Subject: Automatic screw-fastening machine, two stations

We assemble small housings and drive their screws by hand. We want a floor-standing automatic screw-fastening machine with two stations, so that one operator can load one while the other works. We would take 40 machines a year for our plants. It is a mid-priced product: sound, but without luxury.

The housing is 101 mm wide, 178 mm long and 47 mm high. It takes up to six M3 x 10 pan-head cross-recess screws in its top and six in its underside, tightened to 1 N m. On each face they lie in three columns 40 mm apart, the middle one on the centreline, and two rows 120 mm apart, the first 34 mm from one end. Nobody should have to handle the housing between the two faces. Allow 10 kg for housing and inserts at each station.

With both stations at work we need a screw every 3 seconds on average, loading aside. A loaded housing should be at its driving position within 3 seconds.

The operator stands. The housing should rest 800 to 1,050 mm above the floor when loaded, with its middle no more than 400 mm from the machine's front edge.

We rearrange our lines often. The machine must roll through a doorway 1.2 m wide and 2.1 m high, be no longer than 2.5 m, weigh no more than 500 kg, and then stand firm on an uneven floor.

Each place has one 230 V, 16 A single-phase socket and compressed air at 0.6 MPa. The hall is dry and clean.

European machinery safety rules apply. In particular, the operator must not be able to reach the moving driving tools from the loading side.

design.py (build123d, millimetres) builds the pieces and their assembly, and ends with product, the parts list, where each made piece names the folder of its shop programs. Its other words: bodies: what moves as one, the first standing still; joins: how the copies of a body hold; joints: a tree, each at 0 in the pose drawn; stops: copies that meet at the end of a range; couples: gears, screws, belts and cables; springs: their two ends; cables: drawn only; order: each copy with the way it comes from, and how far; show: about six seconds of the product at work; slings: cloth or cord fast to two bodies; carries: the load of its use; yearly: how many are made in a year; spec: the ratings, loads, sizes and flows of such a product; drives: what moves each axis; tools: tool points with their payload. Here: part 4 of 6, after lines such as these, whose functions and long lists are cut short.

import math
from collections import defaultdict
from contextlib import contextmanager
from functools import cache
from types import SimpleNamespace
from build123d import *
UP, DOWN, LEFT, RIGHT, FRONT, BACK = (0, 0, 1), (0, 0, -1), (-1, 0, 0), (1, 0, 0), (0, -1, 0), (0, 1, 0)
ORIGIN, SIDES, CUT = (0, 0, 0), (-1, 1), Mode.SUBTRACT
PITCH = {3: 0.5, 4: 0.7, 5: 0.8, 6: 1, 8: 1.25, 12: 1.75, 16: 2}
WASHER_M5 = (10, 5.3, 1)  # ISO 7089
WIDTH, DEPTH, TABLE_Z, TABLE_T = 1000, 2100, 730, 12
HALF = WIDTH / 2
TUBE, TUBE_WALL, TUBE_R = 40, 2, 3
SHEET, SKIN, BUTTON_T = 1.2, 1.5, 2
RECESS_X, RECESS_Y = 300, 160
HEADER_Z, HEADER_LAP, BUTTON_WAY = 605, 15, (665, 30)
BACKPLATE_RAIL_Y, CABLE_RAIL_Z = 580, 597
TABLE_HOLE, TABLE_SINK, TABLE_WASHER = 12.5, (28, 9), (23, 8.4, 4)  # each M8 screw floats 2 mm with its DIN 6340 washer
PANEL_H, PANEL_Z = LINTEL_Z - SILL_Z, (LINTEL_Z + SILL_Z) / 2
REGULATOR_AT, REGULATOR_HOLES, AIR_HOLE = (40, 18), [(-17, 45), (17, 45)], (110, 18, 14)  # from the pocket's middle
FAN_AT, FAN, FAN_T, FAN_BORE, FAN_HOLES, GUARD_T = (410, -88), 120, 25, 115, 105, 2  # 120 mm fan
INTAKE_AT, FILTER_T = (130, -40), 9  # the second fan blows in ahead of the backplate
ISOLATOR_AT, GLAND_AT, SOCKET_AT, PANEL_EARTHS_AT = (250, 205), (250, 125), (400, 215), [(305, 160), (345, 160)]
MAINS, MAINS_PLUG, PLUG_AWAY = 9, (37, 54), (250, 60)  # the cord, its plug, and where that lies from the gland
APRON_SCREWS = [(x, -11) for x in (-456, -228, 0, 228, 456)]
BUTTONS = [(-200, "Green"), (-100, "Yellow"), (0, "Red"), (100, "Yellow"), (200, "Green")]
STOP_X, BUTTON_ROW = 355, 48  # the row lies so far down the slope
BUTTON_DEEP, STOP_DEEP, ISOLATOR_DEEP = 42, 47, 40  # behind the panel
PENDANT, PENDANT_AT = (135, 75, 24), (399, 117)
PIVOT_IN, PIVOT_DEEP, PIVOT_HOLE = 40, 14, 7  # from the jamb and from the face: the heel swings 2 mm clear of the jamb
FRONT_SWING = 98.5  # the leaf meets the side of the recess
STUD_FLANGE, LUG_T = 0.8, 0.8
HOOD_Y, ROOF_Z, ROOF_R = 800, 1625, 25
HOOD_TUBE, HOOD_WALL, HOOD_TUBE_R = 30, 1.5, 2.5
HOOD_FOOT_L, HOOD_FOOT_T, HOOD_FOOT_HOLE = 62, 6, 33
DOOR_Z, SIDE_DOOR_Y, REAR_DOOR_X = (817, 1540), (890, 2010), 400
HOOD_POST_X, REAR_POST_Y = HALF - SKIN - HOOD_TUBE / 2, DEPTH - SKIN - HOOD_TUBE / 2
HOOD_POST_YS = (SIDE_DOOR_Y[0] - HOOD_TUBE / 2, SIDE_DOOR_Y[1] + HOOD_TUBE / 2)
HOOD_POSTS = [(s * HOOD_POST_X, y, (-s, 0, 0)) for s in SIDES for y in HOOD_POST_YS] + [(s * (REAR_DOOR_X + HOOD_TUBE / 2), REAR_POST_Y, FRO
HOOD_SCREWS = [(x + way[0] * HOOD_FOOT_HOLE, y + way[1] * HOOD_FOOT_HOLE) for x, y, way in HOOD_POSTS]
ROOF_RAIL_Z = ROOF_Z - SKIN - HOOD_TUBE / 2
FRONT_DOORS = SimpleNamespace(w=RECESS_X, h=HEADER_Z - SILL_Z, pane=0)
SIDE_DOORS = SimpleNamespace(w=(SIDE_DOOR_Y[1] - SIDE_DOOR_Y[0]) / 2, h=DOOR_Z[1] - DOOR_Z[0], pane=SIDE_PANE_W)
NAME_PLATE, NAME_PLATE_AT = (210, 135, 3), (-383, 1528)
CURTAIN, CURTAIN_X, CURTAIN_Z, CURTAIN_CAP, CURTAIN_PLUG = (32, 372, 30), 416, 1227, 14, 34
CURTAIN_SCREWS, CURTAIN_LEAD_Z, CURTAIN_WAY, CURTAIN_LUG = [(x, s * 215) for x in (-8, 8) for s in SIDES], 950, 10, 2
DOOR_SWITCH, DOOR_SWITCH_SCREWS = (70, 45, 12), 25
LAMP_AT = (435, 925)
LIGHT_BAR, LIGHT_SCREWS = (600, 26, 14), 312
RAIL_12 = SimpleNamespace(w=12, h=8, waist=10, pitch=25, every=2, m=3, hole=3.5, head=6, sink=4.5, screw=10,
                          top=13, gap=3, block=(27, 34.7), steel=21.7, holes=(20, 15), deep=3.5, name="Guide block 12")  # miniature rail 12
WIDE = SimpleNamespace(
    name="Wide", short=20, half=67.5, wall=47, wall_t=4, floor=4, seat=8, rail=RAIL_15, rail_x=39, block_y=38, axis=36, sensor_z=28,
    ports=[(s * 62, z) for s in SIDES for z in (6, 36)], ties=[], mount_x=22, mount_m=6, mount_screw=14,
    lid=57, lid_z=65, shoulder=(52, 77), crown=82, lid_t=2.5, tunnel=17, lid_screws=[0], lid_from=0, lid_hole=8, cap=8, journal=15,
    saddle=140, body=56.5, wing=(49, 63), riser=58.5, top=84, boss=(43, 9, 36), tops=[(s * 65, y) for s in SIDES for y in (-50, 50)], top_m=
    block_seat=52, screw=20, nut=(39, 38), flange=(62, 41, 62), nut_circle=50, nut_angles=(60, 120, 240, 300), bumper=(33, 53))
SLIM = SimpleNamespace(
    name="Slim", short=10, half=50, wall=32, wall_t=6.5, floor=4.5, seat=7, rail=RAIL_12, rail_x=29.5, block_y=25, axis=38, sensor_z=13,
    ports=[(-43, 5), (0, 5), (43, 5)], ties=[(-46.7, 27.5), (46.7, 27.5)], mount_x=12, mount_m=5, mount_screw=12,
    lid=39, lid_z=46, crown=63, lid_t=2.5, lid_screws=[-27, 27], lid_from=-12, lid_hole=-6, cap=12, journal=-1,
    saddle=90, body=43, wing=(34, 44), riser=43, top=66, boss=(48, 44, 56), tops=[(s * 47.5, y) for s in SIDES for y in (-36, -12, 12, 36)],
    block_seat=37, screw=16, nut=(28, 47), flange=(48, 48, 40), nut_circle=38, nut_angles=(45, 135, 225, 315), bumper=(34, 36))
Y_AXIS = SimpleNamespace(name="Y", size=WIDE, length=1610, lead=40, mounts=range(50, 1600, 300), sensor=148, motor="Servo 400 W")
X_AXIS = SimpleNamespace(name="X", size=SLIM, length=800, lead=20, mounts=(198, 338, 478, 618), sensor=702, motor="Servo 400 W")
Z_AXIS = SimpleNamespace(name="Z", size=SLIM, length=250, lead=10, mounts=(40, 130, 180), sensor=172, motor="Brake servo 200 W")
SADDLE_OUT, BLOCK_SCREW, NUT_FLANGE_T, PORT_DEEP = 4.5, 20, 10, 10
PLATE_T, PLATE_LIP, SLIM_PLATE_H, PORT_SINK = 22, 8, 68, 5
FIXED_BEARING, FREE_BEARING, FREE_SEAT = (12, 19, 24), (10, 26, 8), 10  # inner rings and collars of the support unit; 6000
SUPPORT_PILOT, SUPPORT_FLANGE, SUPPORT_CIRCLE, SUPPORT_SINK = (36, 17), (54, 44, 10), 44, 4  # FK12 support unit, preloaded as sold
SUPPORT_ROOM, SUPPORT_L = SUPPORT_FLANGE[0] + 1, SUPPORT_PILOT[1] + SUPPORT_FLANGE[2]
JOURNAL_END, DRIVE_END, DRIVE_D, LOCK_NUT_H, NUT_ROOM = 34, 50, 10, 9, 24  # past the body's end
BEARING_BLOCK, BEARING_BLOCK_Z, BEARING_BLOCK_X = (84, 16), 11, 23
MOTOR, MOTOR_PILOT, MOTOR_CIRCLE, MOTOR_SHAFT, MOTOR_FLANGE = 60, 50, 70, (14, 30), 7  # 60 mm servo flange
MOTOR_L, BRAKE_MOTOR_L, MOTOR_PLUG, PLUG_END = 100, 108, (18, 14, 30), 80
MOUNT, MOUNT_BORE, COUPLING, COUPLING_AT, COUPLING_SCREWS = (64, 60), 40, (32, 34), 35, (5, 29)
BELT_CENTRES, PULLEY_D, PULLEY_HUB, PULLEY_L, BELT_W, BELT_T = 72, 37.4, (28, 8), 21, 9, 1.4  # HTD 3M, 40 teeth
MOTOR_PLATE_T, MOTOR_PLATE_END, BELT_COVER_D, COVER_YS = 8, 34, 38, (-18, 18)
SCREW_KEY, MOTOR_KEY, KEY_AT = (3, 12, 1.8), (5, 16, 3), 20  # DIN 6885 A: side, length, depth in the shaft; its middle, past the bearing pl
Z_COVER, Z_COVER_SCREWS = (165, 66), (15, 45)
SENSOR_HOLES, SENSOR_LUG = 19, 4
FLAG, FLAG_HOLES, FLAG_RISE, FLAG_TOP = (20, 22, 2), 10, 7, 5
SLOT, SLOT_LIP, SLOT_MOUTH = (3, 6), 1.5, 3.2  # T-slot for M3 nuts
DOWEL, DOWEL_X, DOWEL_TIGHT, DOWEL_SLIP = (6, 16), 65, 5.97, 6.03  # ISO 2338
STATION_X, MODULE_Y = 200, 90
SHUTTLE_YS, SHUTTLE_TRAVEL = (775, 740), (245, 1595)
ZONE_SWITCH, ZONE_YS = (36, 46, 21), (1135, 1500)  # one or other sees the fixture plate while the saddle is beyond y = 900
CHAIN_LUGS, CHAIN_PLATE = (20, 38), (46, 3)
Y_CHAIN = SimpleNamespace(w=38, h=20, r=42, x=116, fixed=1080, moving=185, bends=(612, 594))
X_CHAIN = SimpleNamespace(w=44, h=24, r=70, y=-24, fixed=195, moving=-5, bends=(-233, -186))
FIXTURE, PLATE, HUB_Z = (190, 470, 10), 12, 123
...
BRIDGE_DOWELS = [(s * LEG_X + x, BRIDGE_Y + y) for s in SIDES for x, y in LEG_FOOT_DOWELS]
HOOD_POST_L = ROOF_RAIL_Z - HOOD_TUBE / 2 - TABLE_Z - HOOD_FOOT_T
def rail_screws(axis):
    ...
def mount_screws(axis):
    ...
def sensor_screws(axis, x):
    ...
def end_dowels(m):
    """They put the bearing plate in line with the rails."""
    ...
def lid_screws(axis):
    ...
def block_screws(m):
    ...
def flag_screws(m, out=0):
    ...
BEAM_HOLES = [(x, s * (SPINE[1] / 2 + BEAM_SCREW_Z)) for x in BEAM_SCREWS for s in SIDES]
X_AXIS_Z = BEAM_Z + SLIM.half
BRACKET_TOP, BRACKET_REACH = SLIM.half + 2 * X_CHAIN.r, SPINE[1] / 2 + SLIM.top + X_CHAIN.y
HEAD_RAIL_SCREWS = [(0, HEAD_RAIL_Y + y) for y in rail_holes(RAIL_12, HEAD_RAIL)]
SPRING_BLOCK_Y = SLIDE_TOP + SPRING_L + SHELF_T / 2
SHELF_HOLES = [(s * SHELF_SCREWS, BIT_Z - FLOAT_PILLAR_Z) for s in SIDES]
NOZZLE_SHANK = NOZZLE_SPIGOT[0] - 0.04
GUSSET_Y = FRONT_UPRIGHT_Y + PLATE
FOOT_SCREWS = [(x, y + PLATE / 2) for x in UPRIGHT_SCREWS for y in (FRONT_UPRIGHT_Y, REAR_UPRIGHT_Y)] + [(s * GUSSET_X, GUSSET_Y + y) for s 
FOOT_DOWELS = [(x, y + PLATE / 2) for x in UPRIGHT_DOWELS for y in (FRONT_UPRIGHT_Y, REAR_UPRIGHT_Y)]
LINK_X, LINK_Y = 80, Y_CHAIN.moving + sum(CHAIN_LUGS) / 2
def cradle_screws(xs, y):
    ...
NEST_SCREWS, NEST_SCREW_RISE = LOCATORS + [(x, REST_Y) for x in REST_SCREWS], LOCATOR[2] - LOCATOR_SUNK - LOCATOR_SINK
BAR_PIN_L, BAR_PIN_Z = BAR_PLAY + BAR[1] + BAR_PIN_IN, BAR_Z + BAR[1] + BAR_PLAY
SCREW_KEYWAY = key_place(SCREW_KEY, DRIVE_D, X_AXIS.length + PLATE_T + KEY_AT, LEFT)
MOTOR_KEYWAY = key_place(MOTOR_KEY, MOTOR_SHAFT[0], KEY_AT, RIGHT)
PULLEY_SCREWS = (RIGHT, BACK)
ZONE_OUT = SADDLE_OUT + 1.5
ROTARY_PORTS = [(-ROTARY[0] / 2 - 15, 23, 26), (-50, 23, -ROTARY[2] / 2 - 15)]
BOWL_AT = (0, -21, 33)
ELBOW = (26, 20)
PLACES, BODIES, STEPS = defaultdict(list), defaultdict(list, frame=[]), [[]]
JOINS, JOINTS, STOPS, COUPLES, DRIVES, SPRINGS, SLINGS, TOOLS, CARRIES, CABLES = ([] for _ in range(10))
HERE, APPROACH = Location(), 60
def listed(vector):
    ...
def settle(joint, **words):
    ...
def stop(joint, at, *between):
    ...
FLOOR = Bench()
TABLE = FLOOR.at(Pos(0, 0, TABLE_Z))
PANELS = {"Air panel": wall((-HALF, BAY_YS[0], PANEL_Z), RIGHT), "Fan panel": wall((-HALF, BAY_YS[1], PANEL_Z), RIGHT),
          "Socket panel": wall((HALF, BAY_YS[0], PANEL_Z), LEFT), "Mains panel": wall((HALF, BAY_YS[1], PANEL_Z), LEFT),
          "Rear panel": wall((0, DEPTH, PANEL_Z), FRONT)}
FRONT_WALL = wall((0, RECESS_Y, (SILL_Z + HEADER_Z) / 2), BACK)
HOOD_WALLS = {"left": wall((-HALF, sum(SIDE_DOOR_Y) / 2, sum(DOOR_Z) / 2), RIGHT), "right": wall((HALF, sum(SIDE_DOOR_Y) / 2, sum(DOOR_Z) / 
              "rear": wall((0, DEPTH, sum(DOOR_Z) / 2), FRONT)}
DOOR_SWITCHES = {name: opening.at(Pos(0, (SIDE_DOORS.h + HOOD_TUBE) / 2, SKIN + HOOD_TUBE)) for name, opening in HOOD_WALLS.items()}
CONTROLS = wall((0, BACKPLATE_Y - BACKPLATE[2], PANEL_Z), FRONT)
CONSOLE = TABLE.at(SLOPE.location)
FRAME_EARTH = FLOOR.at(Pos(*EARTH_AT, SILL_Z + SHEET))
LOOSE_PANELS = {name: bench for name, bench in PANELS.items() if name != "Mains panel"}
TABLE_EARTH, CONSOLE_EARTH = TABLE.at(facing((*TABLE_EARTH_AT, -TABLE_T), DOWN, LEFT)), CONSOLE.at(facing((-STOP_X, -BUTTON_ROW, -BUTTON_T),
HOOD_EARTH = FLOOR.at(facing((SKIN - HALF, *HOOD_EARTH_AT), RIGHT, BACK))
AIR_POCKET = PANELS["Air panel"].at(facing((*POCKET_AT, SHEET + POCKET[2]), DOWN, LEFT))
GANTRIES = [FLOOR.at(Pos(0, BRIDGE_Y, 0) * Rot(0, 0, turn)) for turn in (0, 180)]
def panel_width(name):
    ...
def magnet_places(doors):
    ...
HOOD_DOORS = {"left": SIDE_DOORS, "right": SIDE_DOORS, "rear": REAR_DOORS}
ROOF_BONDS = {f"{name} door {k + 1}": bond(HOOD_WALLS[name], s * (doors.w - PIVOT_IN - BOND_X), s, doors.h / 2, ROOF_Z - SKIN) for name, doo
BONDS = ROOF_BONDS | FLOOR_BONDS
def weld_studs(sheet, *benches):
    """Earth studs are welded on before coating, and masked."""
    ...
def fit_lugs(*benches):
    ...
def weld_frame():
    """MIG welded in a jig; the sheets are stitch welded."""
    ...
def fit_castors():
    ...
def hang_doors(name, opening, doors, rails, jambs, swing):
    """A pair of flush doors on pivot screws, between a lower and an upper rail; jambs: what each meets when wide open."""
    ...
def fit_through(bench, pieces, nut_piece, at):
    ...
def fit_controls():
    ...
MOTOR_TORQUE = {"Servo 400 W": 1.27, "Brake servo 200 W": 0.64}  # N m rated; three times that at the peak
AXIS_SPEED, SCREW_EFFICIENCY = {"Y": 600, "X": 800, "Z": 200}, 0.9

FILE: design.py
def build_module(axis, name, base, at, limits, sense=1):
    """A covered ball screw module with its saddle at y = at; gives the bench on the saddle's top and that of the motor."""
    m, end = axis.size, axis.length
    rail = m.rail
    slide = base.at(Pos(0, at, 0)).joint(name, "slide", (m.rail_x, 0, m.seat + rail.h), (0, sense, 0), limits)
    line = base.at(facing((0, 0, m.axis), BACK, LEFT))
    spin = line.joint(f"{name} screw", "hinge", (0, 0, end + PLATE_T - PLATE_LIP), UP)
    base.put(f"{axis.name} body")
    base.screws(f"Button screw M{m.mount_m}x{m.mount_screw}", at_z(mount_screws(axis), m.floor))
    base.step([base.copy(f"{axis.name} rail", Pos(s * m.rail_x, end / 2, m.seat)) for s in SIDES])
    base.screws(f"Cap screw M{rail.m}x{rail.screw}", at_z(rail_screws(axis), m.seat + rail.h - rail.sink))
    for y in (m.block_y, -m.block_y):
        slide.step([slide.copy(rail.name, Pos(s * m.rail_x, y, m.seat)) for s in SIDES], FRONT)
    carriage = slide.put(f"{m.name} saddle")
    slide.screws(f"Cap screw M{rail.m}x{BLOCK_SCREW}", at_z(block_screws(m), m.block_seat))
    flange = line.at(Pos(0, 0, at + m.saddle / 2), name)
    shaft, ball_nut_copy = line.step([spin.copy(f"{axis.name} ball screw"), flange.copy(f"{axis.name} ball nut")])
    flange.screws("Cap screw M5x20", at_z(ring(m.nut_circle, m.nut_angles), NUT_FLANGE_T))
    with base.group(f"{name} bearing plate", BACK):
        holder = base.put(f"{m.name} bearing plate", Pos(0, end, 0))
        base.dowels(at_y(end_dowels(m), end), FRONT, holder)
        if axis is not X_AXIS:
            base.dowels(at_y(MOUNT_DOWELS, end + PLATE_T, m.axis), BACK, holder)
        base.screws("Bumper", at_y([m.bumper], end), FRONT)
    base.screws("Cap screw M4x25", at_y(m.ports, end + PLATE_T - PORT_SINK), BACK)
    if m.ties:
        base.screws("Cap screw M3x30", at_y(m.ties, end + PLATE_T), BACK)
    for kind, z, way in (("Fixed", end, UP), ("Free", m.journal - FREE_BEARING[2], DOWN)):
        inner, _ = line.step([spin.copy(f"{kind} bearing inner", Pos(0, 0, z)), line.copy(f"{kind} bearing outer", Pos(0, 0, z))], way)
    JOINS.append([inner, shaft, "press"])  # the free bearing; the lock nut clamps the fixed pair
    line.screws("Cap screw M4x16", at_z(SUPPORT_HOLES, end + SUPPORT_L - SUPPORT_SINK))
    spin.put("Lock nut", Pos(0, 0, end + FIXED_BEARING[2]))
    zones = [base.at(facing((m.half, y - MODULE_Y, m.sensor_z), RIGHT, BACK)) for y in ZONE_YS if m is WIDE]
    for zone in reversed(zones):
        zone.put("Slot nut", Pos(0, 0, -SLOT_LIP), LEFT, end)
        zone.put("Zone switch")
        zone.screws("Cap screw M3x10", [(s * SENSOR_HOLES / 2, 0, ZONE_OUT) for s in SIDES])
    if m is WIDE:
        base.put("Slot nut", facing((SLOT_LIP - m.half, axis.sensor, m.sensor_z), LEFT, FRONT), FRONT)
    with base.group(f"{name} cap", FRONT):
        base.put(f"{m.name} cap")
        if m is WIDE:
            base.put("Bearing block", way=BACK)
            base.screws("Cap screw M6x16", [(s * BEARING_BLOCK_X, PORT_SINK - m.cap, m.axis) for s in SIDES], FRONT)
        base.screws("Bumper", at_y([m.bumper], BEARING_BLOCK[1] if m is WIDE else 0), BACK)
    base.screws("Cap screw M4x12" if m is WIDE else "Cap screw M4x16", at_y(m.ports, PORT_SINK - m.cap), FRONT)
    outer = line.at(Pos(0, 0, end + PLATE_T))
    if axis is X_AXIS:
        plate, motor = outer.at(Pos(0, -BELT_CENTRES / 2, 0)), outer.at(Pos(0, -BELT_CENTRES, 0) * Rot(0, 0, 90))
        rotor = motor.joint(f"{name} motor", "hinge", ORIGIN, UP)
        with outer.group(f"{name} motor"):
            plate.put("Motor plate")
            drive = motor.step([motor.copy(f"{axis.motor} case"), rotor.copy(f"{axis.motor} shaft")], DOWN)
            motor.screws("Cap screw M5x20", at_z(MOTOR_HOLES, -MOTOR_FLANGE), DOWN)
            motor.screws("Flange nut", at_z(MOTOR_HOLES, MOTOR_PLATE_T))
        outer.screws("Cap screw M5x16", at_z(MOTOR_HOLES, MOTOR_PLATE_T))
        spin.at(SCREW_KEYWAY).put("Screw key")
        rotor.step([rotor.copy("Motor key", MOTOR_KEYWAY)], None, path=[rotor.way((2 * MOTOR_KEY[0], 0, 0)), rotor.way((0, 0, APPROACH))])
        hubs = [outer.at(Pos(0, y, JOURNAL_END - PLATE_T) * Rot(0, 0, turn), body) for y, turn, body in ((-BELT_CENTRES, -90, rotor.body), (0, 0, spin.body))]
        with outer.group(f"{name} belt"):  # the belt is laid round both pulleys, and the three go on together
            pulleys = [hub.put(piece) for hub, piece in zip(hubs, ("Motor pulley", "Screw pulley"))]
            belt, = plate.step([plate.copy("Belt", Pos(0, 0, JOURNAL_END - PLATE_T + (PULLEY_HUB[1] + PULLEY_L) / 2))], None, in_place="wound")
        for hub, bore in zip(hubs, (MOTOR_SHAFT[0], DRIVE_D)):
            for out in PULLEY_SCREWS:
                hub.screws("Set screw M4x6", [Vector(out) * (bore / 2 + 6) + (0, 0, PULLEY_HUB[1] / 2)], out)
        COUPLES.append({"follows": rotor.body, "drive": spin.body, "between": pulleys, "belt": belt})
        plate.put("Belt cover", facing((0, 0, BELT_COVER_D), DOWN, LEFT))
        for s in SIDES:
            plate.screws("Button screw M3x6", [(s * (MOUNT[0] / 2 + SHEET), y, MOTOR_PLATE_T / 2) for y in COVER_YS], (s, 0, 0))
    else:
        outer.put("Motor mount")
        coupling = spin.put("Coupling", Pos(0, 0, end + COUPLING_AT), clamp=[shaft])
        motor = outer.at(facing((0, 0, MOUNT[1]), DOWN, RIGHT if axis is Z_AXIS else LEFT))
        drive = outer.step([motor.copy(f"{axis.motor} case"), motor.at(body=spin.body).copy(f"{axis.motor} shaft")])
        JOINS.append([coupling, drive[1], "clamp"])
        outer.screws("Cap screw M5x75", at_z(MOTOR_HOLES, MOUNT[1] + MOTOR_FLANGE))
        if axis is Z_AXIS:
            outer.put("Z cover", way=BACK)
            for s in SIDES:
                outer.screws("Button screw M3x6", [(s * (MOUNT[0] / 2 + SHEET), 0, z) for z in Z_COVER_SCREWS], (s, 0, 0))
    base.put("Home sensor", facing((-m.half, axis.sensor, m.sensor_z), LEFT, FRONT), LEFT)
    base.screws("Button screw M3x8", sensor_screws(axis, -m.half - SENSOR_LUG), LEFT)
    slide.put("Sensor flag", facing((-m.half - SADDLE_OUT, 0, m.wing[0] + FLAG_RISE), LEFT, FRONT))
    slide.screws("Button screw M3x8", flag_screws(m, FLAG[2]), LEFT)
    base.put(f"{axis.name} lid")
    base.screws("Button screw M3x8", at_z(lid_screws(axis), m.crown))
    if m is WIDE:
        slide.dowels([(s * DOWEL_X, 0, m.top) for s in SIDES], UP, carriage, "Dowel")
    COUPLES.insert(0, {"follows": spin.body, "drive": name, "ratio": -sense * 360 / axis.lead, "between": [shaft, ball_nut_copy], "unit": True})
    force = int(MOTOR_TORQUE[axis.motor] * 2000 * math.pi * SCREW_EFFICIENCY * (0.95 if axis is X_AXIS else 1) / axis.lead)
    DRIVES.append({"joint": name, "by": drive, "rated": force, "peak": 3 * force, "speed": AXIS_SPEED[axis.name], "brake": axis is Z_AXIS})
    return SimpleNamespace(base=base, top=slide.at(Pos(0, 0, m.top)), motor=motor, zones=zones)


def build_fixture(k, top):
    s, n = SIDES[k], k + 1
    base = top.at(Pos(0, 0, FIXTURE[2]))
    with base.group(f"fixture {n}"):
        base.dowels(at_z(FOOT_DOWELS, 0), UP, base.put("Fixture plate"))
        base.step([base.copy("Front upright", Pos(0, FRONT_UPRIGHT_Y, 0)), base.copy("Rear upright", Pos(0, REAR_UPRIGHT_Y, 0))])
        base.step([base.copy("Gusset", Pos(e * GUSSET_X, GUSSET_Y, 0)) for e in SIDES])
        base.screws("Cap screw M5x16", at_z(FOOT_SCREWS, PORT_SINK - FIXTURE[2]), DOWN)
        top.put("Y chain bracket", facing((s * LINK_X, LINK_Y, 0), UP, (s, 0, 0)), DOWN)
        top.screws("Cap screw M4x12", [(s * LINK_X, Y_CHAIN.moving + y, -BRACKET_T) for y in CHAIN_LUGS], DOWN)
    base.screws("Cap screw M5x16", at_z(WIDE.tops, -PORT_SINK))
    index = base.at(facing((INDEX_X, REAR_UPRIGHT_Y + PLATE, HUB_Z), BACK, RIGHT))
    plunger = index.joint(f"index {n}", "slide", ORIGIN, UP, (0, INDEX_STROKE))  # air draws it back, and its own spring puts it in
    DRIVES.append({"joint": plunger.body, "by": index.step([index.copy("Index body"), plunger.copy("Index pin")]), "rated": 30, "peak": 35, "speed": 100})
    cradle = base.joint(f"pivot {n}", "hinge", (0, REAR_UPRIGHT_Y, HUB_Z), BACK, (0, 180), after={plunger.body: INDEX_STROKE})
    rotary = base.at(Pos(0, REAR_UPRIGHT_Y + PLATE, HUB_Z))
    drive = [rotary.copy("Rotary case"), rotary.at(body=cradle.body).copy("Rotary table")]
    rotary.step(drive + [rotary.copy(piece, facing((-ROTARY[0] / 2, 24, e * ABSORBER_Z), LEFT)) for piece in ("Shock absorber", "Absorber cap") for e in SIDES], BACK)
    rotary.screws("Cap screw M6x40", [(e * ROTARY_SCREWS, ROTARY[1] - 7, 0) for e in SIDES], BACK)
    DRIVES.append({"joint": cradle.body, "by": drive, "rated": 2.2, "peak": 2.5, "speed": 130})  # at 0.6 and 0.7 MPa
    with cradle.group(f"cradle rear {n}", None, path=[[0, -20, 0], [0, 0, 200]]):
        rear = cradle.put("Cradle rear", Pos(0, CRADLE_Y[1], 0))
        for e in SIDES:
            cradle.put("Index bush", facing((e * INDEX_X, CRADLE_Y[1] + PLATE, HUB_Z), FRONT), BACK, press=[rear])
    cradle.screws("Cap screw M4x16", at_y(ROTARY_HOLES, CRADLE_Y[1] + 4, HUB_Z), FRONT)
    with cradle.group(f"cradle {n}"):
        floor = cradle.put("Cradle floor", Pos(0, 0, CRADLE_Z))
        cradle.dowels(cradle_screws(CRADLE_FRONT_DOWELS, CRADLE_Y[0]), FRONT, floor)
        nest = cradle.put("Nest", Pos(0, 0, NEST_Z))
        cradle.put("Cradle front", Pos(0, CRADLE_Y[0], 0), FRONT)
        cradle.screws("Cap screw M4x16", cradle_screws(CRADLE_FRONT_SCREWS, CRADLE_Y[0] - PLATE + PORT_SINK), FRONT)
        cradle.step([cradle.copy("Locator", Pos(at)) for at in at_z(LOCATORS, NEST_Z - LOCATOR_SUNK)])
        cradle.put("Rest block", Pos(0, REST_Y, NEST_Z))
        cradle.screws("Cap screw M4x25", at_z(NEST_SCREWS, NEST_Z + NEST_SCREW_RISE))
        cradle.put("Bar post", Pos(0, BAR_POST_Y, CRADLE_Z + CRADLE_T))
        cradle.screws("Cap screw M5x16", [(0, BAR_POST_Y, CRADLE_Z)], DOWN)
    cradle.dowels(cradle_screws(CRADLE_REAR_DOWELS, CRADLE_Y[1]), BACK, floor)
    cradle.screws("Cap screw M4x16", cradle_screws(CRADLE_REAR_SCREWS, CRADLE_Y[1] + PLATE - PORT_SINK), BACK)
    hub = base.at(facing((0, FRONT_UPRIGHT_Y, HUB_Z), FRONT, RIGHT))
    turning, sunk_in = hub.at(body=cradle.body), Pos(0, 0, -PIVOT_BEARING[2])
    with hub.group(f"trunnion {n}"):
        turning.put("Trunnion")
        hub.step([hub.copy("Pivot bearing outer", sunk_in), turning.copy("Pivot bearing inner", sunk_in)], DOWN)
        for count in (1, 2):  # chosen to suit the gap as built
            turning.put("Shim ring", sunk_in * Pos(0, 0, -count * SHIM[2]), DOWN)
    hub.screws("Button screw M4x8", [(e * KEEPER_X, 0, 0) for e in SIDES])
    turning.screws("Cap screw M3x20", [(e * TRUNNION_SCREWS, 0, TRUNNION_HEAD[1] - TRUNNION_SINK) for e in SIDES])
    seat_z = BAR_Z + BAR[1] - WASHER_SEAT[1]
    thumb = cradle.joint(f"thumb screw {n}", "screw", (0, BAR_POST_Y, BAR_Z), UP, (0, 360 * int((THUMB_L - BAR[1]) / PITCH[4])), pitch=PITCH[4], comes_out=True)
    swing = 360 - math.degrees(math.asin((BAR[0] / 2 + 2) / (BAR_POST_Y - BAR_PIN_Y)))  # right round, until its back meets the thumb screw
    bar = cradle.joint(f"hold-down {n}", "hinge", (0, BAR_PIN_Y, BAR_Z), UP, (0, math.floor(10 * swing) / 10), after={thumb.body: 360 * THUMB_TURNS})
    with bar.group(bar.body):
        held = bar.put("Hold down bar", Pos(0, 0, BAR_Z))
        bar.put("Clamp pad", Pos(0, CLAMP_Y, BAR_Z), DOWN, glue=[held])
    cradle.put("Bar pin", Pos(0, BAR_PIN_Y, BAR_PIN_Z))
    with cradle.group(f"pin screw {n}", RIGHT):  # it passes through the pin
        cradle.screws("Pin screw", [(RISER_X + PIN_SCREW_OUT, BAR_PIN_Y, PIN_SCREW_Z)], RIGHT)
        cradle.put("Nut M4", facing((RISER_X, BAR_PIN_Y, PIN_SCREW_Z), RIGHT), LEFT)
    cradle.screws("Nut M4", [(-RISER_X, BAR_PIN_Y, PIN_SCREW_Z)], LEFT)
    settle(bar.body, holds_by=[thumb.put("Thumb washer", Pos(0, BAR_POST_Y, seat_z)), held])
    thumb.screws("Thumb screw", [(0, BAR_POST_Y, seat_z + THUMB_WASHER[2])])
    x = s * (STATION_X + Y_CHAIN.x)
    chain = TABLE.put(("Left chain", "Right chain")[k], facing((x, Y_CHAIN.bends[k], 0), UP, BACK), (s, 0, 0))
    TABLE.screws("Button screw M4x10", [(x, Y_CHAIN.fixed + y, CHAIN_PLATE[1]) for y in CHAIN_LUGS])
    top.screws("Button screw M4x8", [(s * Y_CHAIN.x, Y_CHAIN.moving + y, CHAIN_PLATE[1]) for y in CHAIN_LUGS])
    SLINGS.append([chain, "frame", top.body])
    TOOLS.append({"on": nest, "at": base.point((0, CLAMP_Y, NEST_Z + WORK_H / 2)), "payload_kg": 10})
    CARRIES.extend([{"on": [nest], "newtons": 100}, {"on": [held], "newtons": 200, "way": list(UP)}])  # the clamp's force, which exceeds weight and thrust when turned over
    return SimpleNamespace(rotary=rotary, index=index)


def cushion(bench, piece, y, z, against):
    """A pillar on the slide and its spring, which bears on the piece above."""
    pillar, = bench.screws("Guide pillar", [(0, y, z)], BACK)
    spring, = bench.screws(piece, [(0, y, z)], BACK)
    SPRINGS.append({"copy": spring, "from": [bench.body, bench.point((0, y, z))], "to": [against.body, bench.point((0, y + SPRING_L, z))]})
    return pillar


def build_head(n, head):
    head.put("Z plate")
    head.screws("Cap screw M4x16", at_z(SLIM.tops, Z_PLATE_T - Z_PLATE_SINK))
    head.put("Head rail", Pos(0, HEAD_RAIL_Y, Z_PLATE_T))
    head.screws("Cap screw M3x10", at_z(HEAD_RAIL_SCREWS, Z_PLATE_T + RAIL_12.h - RAIL_12.sink))
    head.put("Ejector", Pos(*EJECTOR_AT, Z_PLATE_T))
    head.screws("Cap screw M3x25", at_z([(0, y) for y in EJECTOR_SCREWS], Z_PLATE_T + EJECTOR[2], EJECTOR_AT))
    upper = head.joint(f"float {n}", "slide", (0, DRIVER_BLOCK_Y, HEAD_FACE), BACK, (0, FLOAT))
    lower = upper.joint(f"nozzle {n}", "slide", (0, SHELF_Y, NOZZLE_PILLAR_Z), BACK, (0, FLOAT))
    deck = upper.at(facing((0, SHELF_Y, BIT_Z), BACK, RIGHT))
    with upper.group(upper.body, FRONT):
        upper.put(RAIL_12.name, Pos(0, DRIVER_BLOCK_Y, Z_PLATE_T))
        slide = upper.put("Driver slide", Pos(0, DRIVER_BLOCK_Y, HEAD_FACE))
        upper.dowels([(s * SHELF_DOWELS, SHELF_Y, FLOAT_PILLAR_Z) for s in SIDES], FRONT, slide)
        upper.screws("Cap screw M3x10", at_z(grid(*RAIL_12.holes), HEAD_FACE + HEAD_SEAT, (0, DRIVER_BLOCK_Y)))
        shelf = deck.put("Driver shelf", way=DOWN)
        deck.screws("Cap screw M4x16", at_z(SHELF_HOLES, 4 - SHELF_T), DOWN)
        pillars = [cushion(upper, "Float spring", SLIDE_TOP, FLOAT_PILLAR_Z, head)]
    block = head.put("Spring block", Pos(0, SPRING_BLOCK_Y, Z_PLATE_T), BACK)
    head.screws("Cap screw M4x30", [(s * SPRING_BLOCK_SCREWS, SPRING_BLOCK_Y, Z_PLATE_T + SPRING_BLOCK[1] - SPRING_BLOCK_SINK) for s in SIDES])
    with lower.group(lower.body, FRONT):
        lower.put(RAIL_12.name, Pos(0, NOZZLE_BLOCK_Y, Z_PLATE_T))
        lower.put("Nozzle arm")
        lower.screws("Cap screw M3x10", at_z(grid(*RAIL_12.holes), HEAD_FACE + HEAD_SEAT, (0, NOZZLE_BLOCK_Y)))
        pillars.append(cushion(lower, "Cushion spring", LEDGE_Y, NOZZLE_PILLAR_Z, upper))
    for bench, pillar, guide, y, z in ((upper, pillars[0], block, SLIDE_TOP, FLOAT_PILLAR_Z), (lower, pillars[1], shelf, LEDGE_Y, NOZZLE_PILLAR_Z)):
        stop(bench.body, 0, *bench.screws("Pillar nut", [(0, y + SPRING_L + SHELF_T, z)], BACK), guide)
        stop(bench.body, FLOAT, pillar, guide)
    spindle = deck.joint(f"spindle {n}", "hinge", ORIGIN, DOWN)
    drive = [deck.copy("Driver case"), spindle.copy("Driver spindle")]
    deck.step(drive + [deck.copy("Driver flange"), deck.copy("Driver cap")])
    deck.screws("Cap screw M4x12", at_z(grid(*DRIVER_SCREWS), 4 - SHELF_T), DOWN)
    DRIVES.append({"joint": spindle.body, "by": drive, "rated": 1, "peak": 2.5, "speed": 6000})
    bit = spindle.put("Bit", Pos(0, 0, -CHUCK_BORE), DOWN)
    spindle.screws("Set screw M3x8", [(BIT[0] / 2 - 0.5 + 8, 0, -CHUCK_SCREW)], RIGHT)
    nose = lower.at(facing((0, NOZZLE_Y, BIT_Z), BACK, RIGHT))
    with nose.group(f"nose {n}", DOWN):
        nose.put("Nozzle", Rot(0, 0, -90))
        nose.put("Bit seal", Pos(0, 0, NOZZLE_SPIGOT[1] - 0.1 - SEAL_SEAT[1] + 0.75))
        nose.screws("Vacuum fitting", [(NOZZLE_HEX[0] / 2, 0, -NOZZLE_HEX[1] / 2)], RIGHT)
    nose.screws("Set screw M3x5", [(0, -NOZZLE_SHANK / 2 - 5, NOZZLE_SPIGOT[1] / 2)], FRONT)
    TOOLS.append({"on": bit, "at": deck.point((0, 0, -CHUCK_BORE - BIT[1])), "payload_kg": 0.01})
    return deck, nose

def build_bridge():
    """Built on the bench with both X modules and heads, then set on the table."""
    modules = []
    with FLOOR.group("bridge"):
        GANTRIES[0].put("Spine", Pos(0, 0, X_AXIS_Z))
        for k, (gantry, x) in enumerate(zip(GANTRIES, HEAD_XS)):
            beam = gantry.at(facing((BEAM_END, -SPINE[1] / 2, X_AXIS_Z), FRONT, UP))
            modules.append(build_module(X_AXIS, f"X{k + 1}", beam, BEAM_END - x, (-X_TRAVEL - x, X_TRAVEL - x), -1))
        under = GANTRIES[0].at(Pos(0, 0, BEAM_Z - BRIDGE_PLATE_T))
        with under.group("legs", DOWN):
            under.put("Bridge plate")
            for s in SIDES:
                foot = TABLE.at(Pos(s * LEG_X, BRIDGE_Y, 0))
                foot.put("Bridge leg", Pos(0, 0, LEG_FOOT[2]) * Rot(0, 0, 90 - 90 * s), DOWN)
                FLOOR.put("Leg grommet", facing((s * (LEG_X - LEG[0] / 2), BRIDGE_Y + s * LEG_WAY[2], LEG_PORT_Z), (s, 0, 0)), (-s, 0, 0))
                under.screws("Countersunk screw M8x25", [(s * LEG_X, y, BRIDGE_PLATE_T) for y in LEG_CORES])
                foot.put("Leg foot", way=DOWN)
                foot.screws("Countersunk screw M8x30", [(0, y, 0) for y in LEG_CORES], DOWN)
        under.screws("Button screw M6x16", at_z(SPINE_SCREWS, 0), DOWN)
        under.screws("Washer M5", at_z(BEAM_HOLES, 0), DOWN)
        under.screws("Cap screw M5x16", at_z(BEAM_HOLES, -WASHER_M5[2]), DOWN)
        heads = [build_carriage(k, module) for k, module in enumerate(modules)]
    TABLE.screws("Cap screw M8x25", [p for s in SIDES for p in at_z(grid(*LEG_FOOT_SCREWS), LEG_FOOT[2], (s * LEG_X, BRIDGE_Y))])
    return heads


def build_carriage(k, x_module):
    gantry = GANTRIES[k]
    chain = gantry.put(("Front chain", "Rear chain")[k], Pos(X_CHAIN.bends[k], X_CHAIN.y, X_AXIS_Z + SLIM.half))
    gantry.screws("Button screw M4x10", [(X_CHAIN.fixed + x, X_CHAIN.y, X_AXIS_Z + SLIM.half + CHAIN_PLATE[1]) for x in CHAIN_LUGS])
    cross = x_module.top.at(Rot(0, 0, -90))
    with cross.group(f"cross plate {k + 1}"):
        cross.put("Cross plate")
        cross.put("X chain bracket", way=DOWN)
        cross.screws("Cap screw M4x12", at_z(BRACKET_SCREWS, -BRACKET_T), DOWN)
    cross.screws("Cap screw M4x16", [(y, x, CROSS_PLATE[2] - CROSS_SINK) for x, y in SLIM.tops])
    cross.screws("Button screw M4x8", [(X_CHAIN.moving + x, BRACKET_TOP + CHAIN_PLATE[1], -BRACKET_REACH) for x in CHAIN_LUGS], BACK)
    SLINGS.append([chain, "frame", cross.body])
    z_module = build_module(Z_AXIS, f"Z{k + 1}", cross.at(Pos(0, Z_BODY_Z - X_AXIS_Z, CROSS_PLATE[2])), Z_SADDLE, (-Z_TRAVEL, 0))
    deck, nose = build_head(k + 1, z_module.top)
    return SimpleNamespace(x=x_module, z=z_module, cross=cross, deck=deck, nose=nose)


def fit_presenters():
    for k, gantry in enumerate(GANTRIES):
        stand = gantry.at(Pos(0, PRESENTER_Y, PRESENTER_Z))
        stand.put("Stand plate", Pos(0, 0, -STAND[2]))
        stand.screws("Countersunk screw M8x25", at_z(grid(*STAND_POSTS), 0))
        disc = stand.at(Pos(0, DISC_Y, PRESENTER_DECK)).joint(f"presenter {k + 1}", "hinge", ORIGIN, UP)
        drive, face = [stand.copy("Presenter case"), disc.copy("Presenter disc")], facing((30, PRESENTER_STEP, PRESENTER_TOP - 28), FRONT, RIGHT)
        stand.step([*drive, *(stand.copy("Presenter cover", Pos(s * (PRESENTER[0] / 2 - 1), 0, 0)) for s in SIDES), stand.copy("Presenter keypad", face), stand.copy("Presenter display", face)])
        stand.screws("Button screw M4x14", at_z(grid(*PRESENTER_SCREWS), -STAND[2]), DOWN)
        DRIVES.append({"joint": disc.body, "by": drive, "rated": 0.03, "peak": 0.05, "speed": 180})


def fit_table():
    with TABLE.group("table"):
        TABLE.dowels(at_z(BRIDGE_DOWELS, 0), UP, TABLE.put("Table plate", Pos(0, 0, -TABLE_T)), "Dowel")
        TABLE.screws("Stand post", at_z(STAND_SCREWS, 0))
        TABLE.screws("Cap screw M8x25", at_z(STAND_SCREWS, -TABLE_T), DOWN)
        for piece, ways in TABLE_WAYS.items():
            TABLE.screws(piece, [(x, y, -TABLE_T) for x, y, _ in ways])
        TABLE_EARTH.put("Earth lug")
        TABLE_EARTH.screws("Button screw M4x8", [(0, 0, LUG_T)])
    TABLE.screws("Table washer", at_z(TABLE_SCREWS, -TABLE_SINK[1]))  # the plate is first shimmed flat on its pads, with foils that are not listed
    TABLE.screws("Button screw M8x16", at_z(TABLE_SCREWS, TABLE_WASHER[2] - TABLE_SINK[1]))
    with TABLE.group("buttons"):
        weld_studs(TABLE.put("Button panel"), CONSOLE_EARTH)
        fit_lugs(CONSOLE_EARTH)
        for x, colour in BUTTONS:
            CONSOLE.unit(["Button body", f"{colour} cap"], Pos(x, -BUTTON_ROW, 0))
        CONSOLE.unit(["Stop body", "Stop head"], Pos(STOP_X, -BUTTON_ROW, 0))
        CONSOLE.screws("Panel nut", [(x, -BUTTON_ROW, -BUTTON_T) for x in (*(x for x, _ in BUTTONS), STOP_X)], DOWN)
    TABLE.screws("Button screw M3x6", at_z(APRON_SCREWS, 0))


def build_hood():
    def across(piece, y, z, way, to):
        return FLOOR.put(piece, facing((0, y, z), RIGHT, BACK if piece == "Light rail" else FRONT), way, weld=to)

    def post(k, way, to):
        x, y, inward = HOOD_POSTS[k]
        name = FLOOR.put("Hood post", Pos(x, y, TABLE_Z + HOOD_FOOT_T + HOOD_POST_L / 2), way, weld=to)
        TABLE.put("Hood foot", facing((x, y, 0), UP, inward), DOWN, weld=[name])
        return name

    rail_zs, sills, skins = (DOOR_Z[0] - HOOD_TUBE / 2, DOOR_Z[1] + HOOD_TUBE / 2), {}, {}
    with FLOOR.group("hood"):
        first, rear_posts = across("Light rail", HOOD_POST_YS[0], ROOF_RAIL_Z, UP, []), []
        for k, (s, name) in enumerate(zip(SIDES, ("left", "right"))):
            front = post(2 * k, DOWN, [first])
            rails = [FLOOR.put("Side door rail", facing((s * HOOD_POST_X, sum(SIDE_DOOR_Y) / 2, z), BACK, (-s, 0, 0)), BACK, weld=[front]) for z in rail_zs]
            rear_posts.append(post(2 * k + 1, BACK, rails))
            sills[name] = rails
            skins[name] = TABLE.put("Side skin", facing((s * (HALF - SKIN / 2) - SKIN / 2, HOOD_Y, 0), RIGHT, BACK), (s, 0, 0), weld=[front, rear_posts[-1]])
        middle = across("Roof rail", HOOD_POST_YS[1], ROOF_RAIL_Z, UP, rear_posts)
        last = across("Roof rail", REAR_POST_Y, ROOF_RAIL_Z, UP, list(skins.values()))
        posts = [post(k, DOWN, [last]) for k in (4, 5)]
        sills["rear"] = [across("Rear door rail", REAR_POST_Y, z, BACK, posts) for z in rail_zs]
        fascia = TABLE.put("Fascia", Pos(0, HOOD_Y, 0), FRONT, weld=[first, *skins.values()])
        TABLE.put("Reveal", Pos(0, HOOD_Y + SKIN, 0), DOWN, weld=[fascia])
        skins["rear"] = TABLE.put("Rear skin", facing((0, DEPTH, 0), FRONT, RIGHT), BACK, weld=posts)
        roof = FLOOR.put("Roof", Pos(0, HOOD_POST_YS[0], ROOF_Z - SKIN), weld=[first, middle, skins["left"], skins["right"]])
        earths = [b.fixed for b in ROOF_BONDS.values()]
        weld_studs(roof, *earths)
        weld_studs(skins["left"], HOOD_EARTH)
        for name, opening in HOOD_WALLS.items():
            for at in magnet_places(HOOD_DOORS[name]):
                opening.put("Tab", Pos(at), FRONT, weld=sills[name][:1])
        fit_lugs(*earths, HOOD_EARTH)
        for name, opening in HOOD_WALLS.items():
            hang_doors(name, opening, HOOD_DOORS[name], sills[name], [skins[name]] * 2, round(180 - 2 * math.degrees(math.atan2(PIVOT_DEEP, PIVOT_IN)), 1))
        for switch in DOOR_SWITCHES.values():
            switch.put("Door switch")
            switch.screws("Tapping screw 2.9x19", [(s * DOOR_SWITCH_SCREWS, 0, DOOR_SWITCH[2]) for s in SIDES])
        FLOOR.put("Name plate", facing((NAME_PLATE_AT[0], HOOD_Y, NAME_PLATE_AT[1]), FRONT, RIGHT), FRONT, glue=[fascia])
        for s in SIDES:
            curtain = FLOOR.at(facing((s * CURTAIN_X, HOOD_Y, CURTAIN_Z), FRONT, (-s, 0, 0)))
            curtain.step([curtain.copy("Curtain bar"), curtain.copy("Curtain lens"), curtain.copy("Curtain end"), curtain.copy("Curtain end", Rot(0, 0, 180))])
            curtain.screws("Button screw M3x8", at_z(CURTAIN_SCREWS, CURTAIN_LUG))
            curtain.screws("Locking nut M3", at_z(CURTAIN_SCREWS, -SKIN), DOWN)
            FLOOR.put("Curtain grommet", facing((s * CURTAIN_X, HOOD_Y, CURTAIN_LEAD_Z), BACK), FRONT)
            FLOOR.screws("Curtain plug", [(s * CURTAIN_X, HOOD_Y - CURTAIN_OUT, CURTAIN_Z - CURTAIN[1] / 2 - CURTAIN_CAP)], DOWN)
        FLOOR.unit(["Lamp stem", "Lamp lens"], Pos(*LAMP_AT, ROOF_Z))
        FLOOR.screws("Panel nut", [(*LAMP_AT, ROOF_Z - SKIN)], DOWN)
        light = FLOOR.at(facing((0, HOOD_POST_YS[0], ROOF_RAIL_Z - HOOD_TUBE / 2), DOWN, RIGHT))
        light.put("Light bar")
        light.screws("Tapping screw 2.9x9.5", [(s * LIGHT_SCREWS, 0, EAR_T) for s in SIDES])
    for x, y in HOOD_SCREWS:  # brought in through the front opening, between chain and bridge leg
        TABLE.step([TABLE.copy("Cap screw M8x16", Pos(x, y, HOOD_FOOT_T))], None, path=[[0, 0, APPROACH], [math.copysign(LEG_X - 45, x) - x, 0, 0], [0, -y, 0]])


FAN_PLACES = {"Fan panel": FAN_AT, "Socket panel": INTAKE_AT}
CURTAIN_OUT = CURTAIN[2] / 2 + CURTAIN_LUG + 2


def fit_panels():
    for name, bench in LOOSE_PANELS.items():
        with bench.group(name.lower(), DOWN):
            sheet, earth = bench.put(name), BONDS[name].loose
            weld_studs(sheet, earth)
            if name == "Air panel":
                AIR_POCKET.put("Air pocket", way=DOWN, weld=[sheet])
                AIR_POCKET.put("Air grommet", Pos(-AIR_HOLE[0], AIR_HOLE[1], 0))
                unit = AIR_POCKET.at(Pos(-REGULATOR_AT[0], REGULATOR_AT[1], SHEET))
                unit.step([unit.copy("Regulator"), unit.copy("Regulator dial"), unit.copy("Regulator bowl", facing(BOWL_AT, FRONT))])
                unit.screws("Button screw M4x10", at_z(REGULATOR_HOLES, 2))
                unit.screws("Locking nut M4", at_z(REGULATOR_HOLES, -SHEET), DOWN)
            fit_lugs(earth)
            if name in FAN_PLACES:
                fan = bench.at(Pos(*FAN_PLACES[name], SHEET))
                rotor = fan.joint(f"fan {len(PLACES['Fan frame']) + 1}", "hinge", ORIGIN, UP)
                blows = HERE if name == "Fan panel" else facing((0, 0, FAN_T), DOWN, LEFT)  # in at the drives, through the backplate's notch and round its edges, and out at the rear
                DRIVES.append({"joint": rotor.body, "by": fan.step([fan.copy("Fan frame", blows), rotor.copy("Fan rotor", blows)]), "rated": 0.008, "peak": 0.012, "speed": 13800})
                fan.put("Fan guard" if name == "Fan panel" else "Fan filter", facing((0, 0, -SHEET), DOWN, LEFT), DOWN)
                fan.screws("Button screw M4x40", at_z(grid(FAN_HOLES, FAN_HOLES), -SHEET - GUARD_T), DOWN)
                fan.put("Fan guard", Pos(0, 0, FAN_T))
                fan.screws("Locking nut M4", at_z(grid(FAN_HOLES, FAN_HOLES), FAN_T + GUARD_T))
            if name == "Socket panel":
                fit_through(bench, ["Pendant socket"], "Socket nut", SOCKET_AT)
        bench.screws("Button screw M4x6", at_z(panel_screws(panel_width(name)), 0), DOWN)


DOORWAY = weld_frame()
fit_castors()
hang_doors("front", FRONT_WALL, FRONT_DOORS, *DOORWAY, FRONT_SWING)
fit_controls()
fit_table()
SHUTTLES = [build_module(Y_AXIS, f"Y{k + 1}", TABLE.at(Pos(s * STATION_X, MODULE_Y, 0)), y - MODULE_Y, [end - y for end in SHUTTLE_TRAVEL])
            for k, (s, y) in enumerate(zip(SIDES, SHUTTLE_YS))]
FIXTURES = [build_fixture(k, shuttle.top) for k, shuttle in enumerate(SHUTTLES)]
fit_presenters()
HEADS = build_bridge()
build_hood()
fit_panels()
PLUG = PANELS["Mains panel"].at(facing((GLAND_AT[0] - PLUG_AWAY[0], MAINS_PLUG[0] / 2 - PANEL_Z, -PLUG_AWAY[1]), LEFT, UP))
PLUG.put("Mains plug")
JOINS.append([TABLE.unit(["Pendant", "Pendant keypad"], Pos(PENDANT_AT))[0], "Table plate-1", "rests"])


# ---------------------------------------------------------------- cables and air tubes

POWER, SIGNAL, SAFETY, EARTH, TUBING, CLEAR_TUBING = "black rubber", "grey plastic", "yellow plastic", "#9cc417 plastic", "blue plastic", "#dfe6ea plastic"
LIVE, NEUTRAL, BUS = "brown plastic", "#7fb2e5 plastic", "green plastic"
LEAD, WIRE, CORD, MOTOR_CABLE, THIN_AIR, AIR, MAIN_AIR = 3, 4, 5, 9, 4, 6, 8  # diameters; a wire is one core of 2.5 mm2
BEND = 3.3  # diameters
TRAY_Z, TRAY_RAMP = CABLE_RAIL_Z + TUBE / 2 + SHEET, 80
CROSSING_ZS, DUCT_LANES, DUCT_LAYERS = range(648, 670, 5), range(-15, 16, 5), range(10, 56, 5)
DRIVE_XS = dict(zip(("Z2", "X1", "Y1", "Y2", "X2", "Z1"), (x for x, _ in UNITS["Servo drive"][1])))
DIVE_X, UNDER_MOTOR_Z = 282, BEAM_Z + 9
X_LANES = {"motor": (13.2, -14.7, 0), "driver": (2.9, -23.9, 0), "air": (-5.9, -31.7, 0), "switch": (-11.7, -27, 8), "sensor": (-16, -31, 8)}  # in the chain, in the leg, and its layer there
Y_LANES = (-2.5, 4, -7.5, -11, 9.5)


def on(bench, *corners):
    """Corners (x, y, z) or (x, y, z, radius) of a cable's way."""
    return [(bench.body, Vector(bench.point(c[:3])), c[3:]) for c in corners]


def cable(d, finish, corners):
    """Straight runs between the corners, which are rounded."""
    ways = [(b[1] - a[1]).normalized() for a, b in zip(corners, corners[1:])]
    marks = [(*corners[0][:2], ways[0])]
    for (body, p, radius), before, after in zip(corners[1:], ways, ways[1:]):
        back = (radius[0] if radius else BEND * d) * math.tan(math.radians(before.get_angle(after)) / 2)
        marks += [(body, p - before * back, before), (body, p + after * back, after)]
    marks.append((*corners[-1][:2], ways[-1]))
    apart = [b for a, b in zip([None, *marks], marks) if not a or (b[1] - a[1]).length > 0.5]
    CABLES.append({"d": d, "finish": finish, "through": [[body, listed(p), listed(way)] for body, p, way in apart]})


def trunk(d, finish, start, port):
    """From a way in the table, across to its lane, down into a tray, and through the backplate's notch to a port."""
    (x, y, _), (lane, front, _) = start[-1][1], port[0][1]
    z = CROSSING_ZS[len(CABLES) % len(CROSSING_ZS)]
    turn = y if abs(lane - x) > 2 * BEND * d else y + math.copysign(TRAY_RAMP, front - y)
    way = [(x, y, z), (lane, turn, z)]
    if y > BACKPLATE_RAIL_Y:
        z = TRAY_Z + (d + 1) / 2 + MOTOR_CABLE * (len(port) - 1)  # what runs on to a unit's face lies on top
        way.append((lane, turn - TRAY_RAMP, z))
    cable(d, finish, start + on(FLOOR, *way, (lane, front, z)) + port)


def top_port(name, x, z=16):
    (_, h, _), places = UNITS[name]
    return on(CONTROLS, (x, places[0][1] + h / 2, z))


def terminal(name, x=0, row=-1, k=0):
    """A terminal on the face of a control unit, in its lower or upper row."""
    if name in UNITS:
        (_, h, d), places = UNITS[name]
        return places[k][0] + x, places[k][1] + row * (h / 2 - 18), d
    (_, h, d), xs = DIN_UNITS[name]
    return DIN_AT[0] + xs[k] + x, DIN_AT[1] + row * 0.375 * h, 0.7 * d


def earth_way(k):
    return EARTH_WAYS[k], EARTH_BAR_Y, EARTH_BAR[2] - 3


def face_port(at, out):
    return on(CONTROLS, (*at[:2], out), at)


def jumper(a, b, d, finish, rise=0):
    """From a terminal straight to its neighbour."""
    out = max(a[2], b[2]) + BEND * d + rise
    cable(d, finish, face_port(a, out)[::-1] + face_port(b, out))


def link(a, b, d=LEAD, finish=TUBING):
    """From terminal to terminal through the wiring duct."""
    y, z = DUCT_Y + DUCT_LANES[len(CABLES) % len(DUCT_LANES)], DUCT_LAYERS[len(CABLES) % len(DUCT_LAYERS)]
    ends = []
    for at in (a, b):
        out = max(at[2] + BEND * d, z + 2 * BEND * d, DUCT[2] + 3 * d)
        ends.append(on(CONTROLS, (at[0], y, z), (at[0], y, out)) + face_port(at, out))
    cable(d, finish, ends[0][::-1] + ends[1])


def wire_gantry(k):
    gantry, head, s = GANTRIES[k], HEADS[k], -SIDES[k]
    cross, plate, low = head.cross, head.z.top, X_AXIS_Z + SLIM.half + X_CHAIN.h / 2
    high, turn = BRACKET_TOP + X_CHAIN.h / 2, X_CHAIN.bends[k] - X_CHAIN.r

    def through_chain(name, d, finish, start, x, port):
        lane, leg, up = X_LANES[name]
        y, z = X_CHAIN.y + lane, -BRACKET_REACH - lane
        chain = on(cross, (x, high, z), (turn - HEAD_XS[k], high, z, X_CHAIN.r)) + on(gantry, (turn, y, low, X_CHAIN.r), (X_CHAIN.fixed + CHAIN_LUGS[0], y, low))
        trunk(d, finish, start + chain + on(gantry, (DIVE_X + up, leg, low), (DIVE_X + up, leg, UNDER_MOTOR_Z + up), (LEG_X + up, leg, UNDER_MOTOR_Z + up)), port)

    plug, (x, y), (w, h, t) = MOTOR / 2 + MOTOR_PLUG[1], EJECTOR_AT, EJECTOR
    middle, back = Z_PLATE_T + t / 2, SLIM.axis + CROSS_PLATE[2] + BRACKET_REACH + X_LANES["motor"][0]
    lead = on(head.z.motor, (0, plug, 15 - PLUG_END), (0, back, 15 - PLUG_END), (-85, back, 15 - PLUG_END))
    through_chain("motor", MOTOR_CABLE, POWER, lead, 85, top_port("Servo drive", DRIVE_XS[f"Z{k + 1}"], 60))
    loop = on(head.deck, (0, 0, DRIVER[2] + DRIVER_PLUG), (0, 0, 212), (-47, 26, 212), (-58, 68, 145, 50)) + on(cross, (-105, 108, 76), (-135, 118, 10), (-40, high, -20, 50), (75, high, -20))
    through_chain("driver", MOTOR_CABLE, POWER, loop, 75, top_port("Driver controller", s * 170, 60))
    lead = on(plate, (x, y + h, middle), (x, y + h + 70, middle, 30)) + on(cross, (105, 315, -10, 30), (105, high, -20))
    through_chain("air", AIR, CLEAR_TUBING, lead, 105, face_port(terminal("Valve manifold", VALVE_XS["ejector"][k], 1), 165))
    lead = on(plate, (x + 15, y + h, middle), (x + 15, y + h + 70, middle, 30)) + on(cross, (113, 315, -10, 30), (113, high, -20))
    through_chain("switch", LEAD, SIGNAL, lead, 113, top_port("Motion controller", s * 80))
    sensor = (-SLIM.half - 6, Z_AXIS.sensor)
    lead = on(head.z.base, (*sensor, SLIM.sensor_z - 3.5), (*sensor, -45)) + on(cross, (90, 150, -60))
    through_chain("sensor", LEAD, POWER, lead, 90, top_port("Motion controller", s * 72))
    cable(AIR, CLEAR_TUBING, on(plate, (x + w / 2, 48, middle), (90, 42, 32, 50), (135, -85, 68, 170)) + on(head.nose, (42, 0, -NOZZLE_HEX[1] / 2), (NOZZLE_HEX[0] / 2 + 18, 0, -NOZZLE_HEX[1] / 2)))
    lead = on(head.x.motor, (0, plug - 7, -PLUG_END), (0, plug - 7, -PLUG_END - 36)) + on(gantry, (-298, -16, UNDER_MOTOR_Z), (-LEG_X, -16, UNDER_MOTOR_Z))
    trunk(MOTOR_CABLE, POWER, lead, top_port("Servo drive", DRIVE_XS[f"X{k + 1}"], 60))
    x, y = BEAM_END - X_AXIS.sensor, -SPINE[1] / 2 - SLIM.sensor_z
    lead = on(gantry, (x - 6, y, BEAM_Z - 10), (x - 13, y, BEAM_Z - 10), (x - 32, -LEG_WAY[2], LEG_PORT_Z), (-LEG_X - 3, -LEG_WAY[2], LEG_PORT_Z))
    trunk(LEAD, POWER, lead, top_port("Motion controller", -s * 64))
    lead = on(gantry, (0, PRESENTER_Y + PRESENTER[1] / 2, PRESENTER_Z + 35), (0, -CORD, PRESENTER_Z + 35))
    trunk(CORD, POWER, lead, top_port("Motion controller", s * 24))


def wire_shuttle(k):
    shuttle, fixture, s, z = SHUTTLES[k], FIXTURES[k], SIDES[k], Y_CHAIN.h / 2
    plug = on(shuttle.motor, (0, (MOTOR + MOTOR_PLUG[1]) / 2, -PLUG_END))
    trunk(MOTOR_CABLE, POWER, plug + on(FLOOR, (s * MOTOR_WAY[0], MOTOR_WAY[1], plug[0][1].Z)), top_port("Servo drive", DRIVE_XS[f"Y{k + 1}"], 60))
    sensor = (-WIDE.half - 6, Y_AXIS.sensor)
    lead = on(shuttle.base, (*sensor, WIDE.sensor_z - 3.5), (*sensor, 13), (SENSOR_WAY[0], SENSOR_WAY[1] - MODULE_Y, 9))
    trunk(LEAD, POWER, lead, top_port("Motion controller", s * 56))
    (near, far), w, at = shuttle.zones, ZONE_SWITCH[0] / 2, (12, ZONE_WAY[0] - WIDE.half)
    cable(WIRE, SAFETY, on(near, (w, *at)) + on(far, (-w, *at)))
    trunk(WIRE, SAFETY, on(far, (w, *at), (ZONE_WAY[1] - ZONE_YS[1], *at)), face_port(terminal("Safety relay", 5 * k - 6), 170))
    leads = [(AIR, CLEAR_TUBING, on(fixture.rotary, port, (port[0], port[1] + 60, port[2])), face_port(terminal("Valve manifold", VALVE_XS["pivot"][k] + 4 * row, row), 165))
             for row, port in zip(SIDES, ROTARY_PORTS)]
    leads += [(LEAD, SIGNAL, on(fixture.rotary, (-40, ROTARY[1], -20), (-40, ROTARY[1] + 60, -20)), top_port("Motion controller", s * 32)),  # reed switches
              (LEAD, SIGNAL, on(fixture.index, (0, 6, INDEX_BODY[1]), (0, 6, INDEX_BODY[1] + 50)), top_port("Motion controller", s * 37)),
              (THIN_AIR, CLEAR_TUBING, on(fixture.index, (0, 0, INDEX_BODY[1] + 10), (0, 0, INDEX_BODY[1] + 55)), face_port(terminal("Valve manifold", VALVE_XS["index"][k], 1), 165))]
    for lane, (d, finish, way, port) in zip(Y_LANES, leads):
        x, turn = s * Y_CHAIN.x + lane, Y_CHAIN.bends[k] - Y_CHAIN.r
        way += on(shuttle.top, (x, Y_CHAIN.moving + 85, z), (x, turn - SHUTTLE_YS[k], z, Y_CHAIN.r))
        trunk(d, finish, way + on(TABLE, (s * STATION_X + x, turn, z, Y_CHAIN.r), (s * STATION_X + x, CHAIN_WAY[1], z)), port)


def wire_hood():
    x, y, _ = HOOD_WAY
    for s in SIDES:
        plug = (s * CURTAIN_X, HOOD_Y - CURTAIN_OUT)
        lead = on(FLOOR, (*plug, CURTAIN_Z - CURTAIN[1] / 2 - CURTAIN_CAP - CURTAIN_PLUG), (*plug, CURTAIN_LEAD_Z), (s * CURTAIN_X, y, CURTAIN_LEAD_Z))
        trunk(CORD, POWER, lead, face_port(terminal("Safety relay", 3 * s - 27), 170))
    z = ROOF_RAIL_Z - (HOOD_TUBE + LIGHT_BAR[2]) / 2
    trunk(CORD, SIGNAL, on(FLOOR, (*LAMP_AT, ROOF_Z - 12), (*LAMP_AT, z), (x + 4, y, z)), top_port("Motion controller", 43))
    lead = on(FLOOR, (-LIGHT_BAR[0] / 2, HOOD_POST_YS[0], z), (-LIGHT_SCREWS - 30, HOOD_POST_YS[0], z), (-x - 4, y, z))
    trunk(CORD, SIGNAL, lead, face_port(terminal("Power supply", -40, 1), 110))
    (left, right, rear), w, t = DOOR_SWITCHES.values(), DOOR_SWITCH[0] / 2, DOOR_SWITCH[2] / 2
    for s, side in zip(SIDES, (left, right)):  # the three switches lie in series, from one front corner round to the other
        z = DOOR_Z[1] + HOOD_TUBE / 2
        cable(CORD, SAFETY, on(side, (-s * w, 0, t)) + on(rear, (s * (HOOD_POST_X - HOOD_TUBE / 2 - t), 0, t), (s * w, 0, t)))
        lead = on(side, (s * w, 0, t), (s * SIDE_DOORS.w, 0, t)) + on(FLOOR, (s * x, y + 6, z))
        trunk(CORD, SAFETY, lead, face_port(terminal("Safety relay", 3 * s - 15), 170))


def wire_cabinet():
    def button(x, depth, lane, z):
        down = on(CONSOLE, (x, -BUTTON_ROW, -depth), (x, -BUTTON_ROW, -depth - 22 - abs(lane)))
        return down + on(FLOOR, *[(lane, *tuple(down[1][1])[1:])] * bool(x), (lane, RECESS_Y / 2, z))

    def to_relay(d, way, x):
        port, (lane, _, z) = face_port(terminal("Safety relay", x), 190), way[-1][1]
        cable(d, SAFETY, way + on(FLOOR, (lane, RECESS_Y + 2 * TUBE, z), (*tuple(port[0][1])[:2], z)) + port)

    z = BUTTON_WAY[0]
    for x, _ in BUTTONS:
        to_relay(LEAD, button(x, BUTTON_DEEP, x / 25, z), 14 + x / 25)
    to_relay(CORD, button(STOP_X, STOP_DEEP, 4, z - 7), 29)

    socket, (x, y) = PANELS["Socket panel"].at(Pos(SOCKET_AT)), PENDANT_AT
    cord = on(TABLE, (x, y + PENDANT[1] / 2, PENDANT[2] / 2), (x + 4, y + 100, 32), (HALF + ELBOW[1], y + 30, 2))
    cable(AIR, POWER, cord + on(socket, (0, ELBOW[0] + 20, -ELBOW[1]), (0, ELBOW[0], -ELBOW[1])))
    lead, port = on(socket, (0, 0, 12), (0, 0, 60), (0, -45, 60), (-220, -45, 60)), top_port("Motion controller", 50)
    (_, y, z), (x, back, _) = lead[-1][1], port[0][1]
    cable(CORD, SIGNAL, lead + on(FLOOR, (x, y, z), (x, back, z)) + port)
    for k, (name, at) in enumerate(FAN_PLACES.items()):
        lead = on(PANELS[name].at(Pos(at)), (0, FAN / 2, FAN_T / 2), (0, FAN / 2 + 20, FAN_T / 2), (0, FAN / 2 + 20, TUBE + 10))
        trunk(LEAD, POWER, lead, face_port(terminal("Power supply", 80 * k - 20, 1), 110))
    (x, y), z = AIR_HOLE[:2], SHEET + 33
    ((_, h, _), [(dump, level)]), ((w, _, _), [(valves, row)]) = UNITS["Dump valve"], UNITS["Valve manifold"]
    tube = on(AIR_POCKET, (-REGULATOR_AT[0] - 36, y, z), (-x, y, z), (-x, y, -45), (-x, y + 225, -45), (-x, y + 225, 15))
    cable(MAIN_AIR, TUBING, tube + on(CONTROLS, (dump, level + h, 14), (dump, level + h / 2, 14)))
    cable(MAIN_AIR, TUBING, on(CONTROLS, (dump, level - h / 2, 14), (dump, -12, 14), (dump, -12, 75), (dump - 17, row, 75), (dump - 17, row, 12), (valves - w / 2, row, 12)))
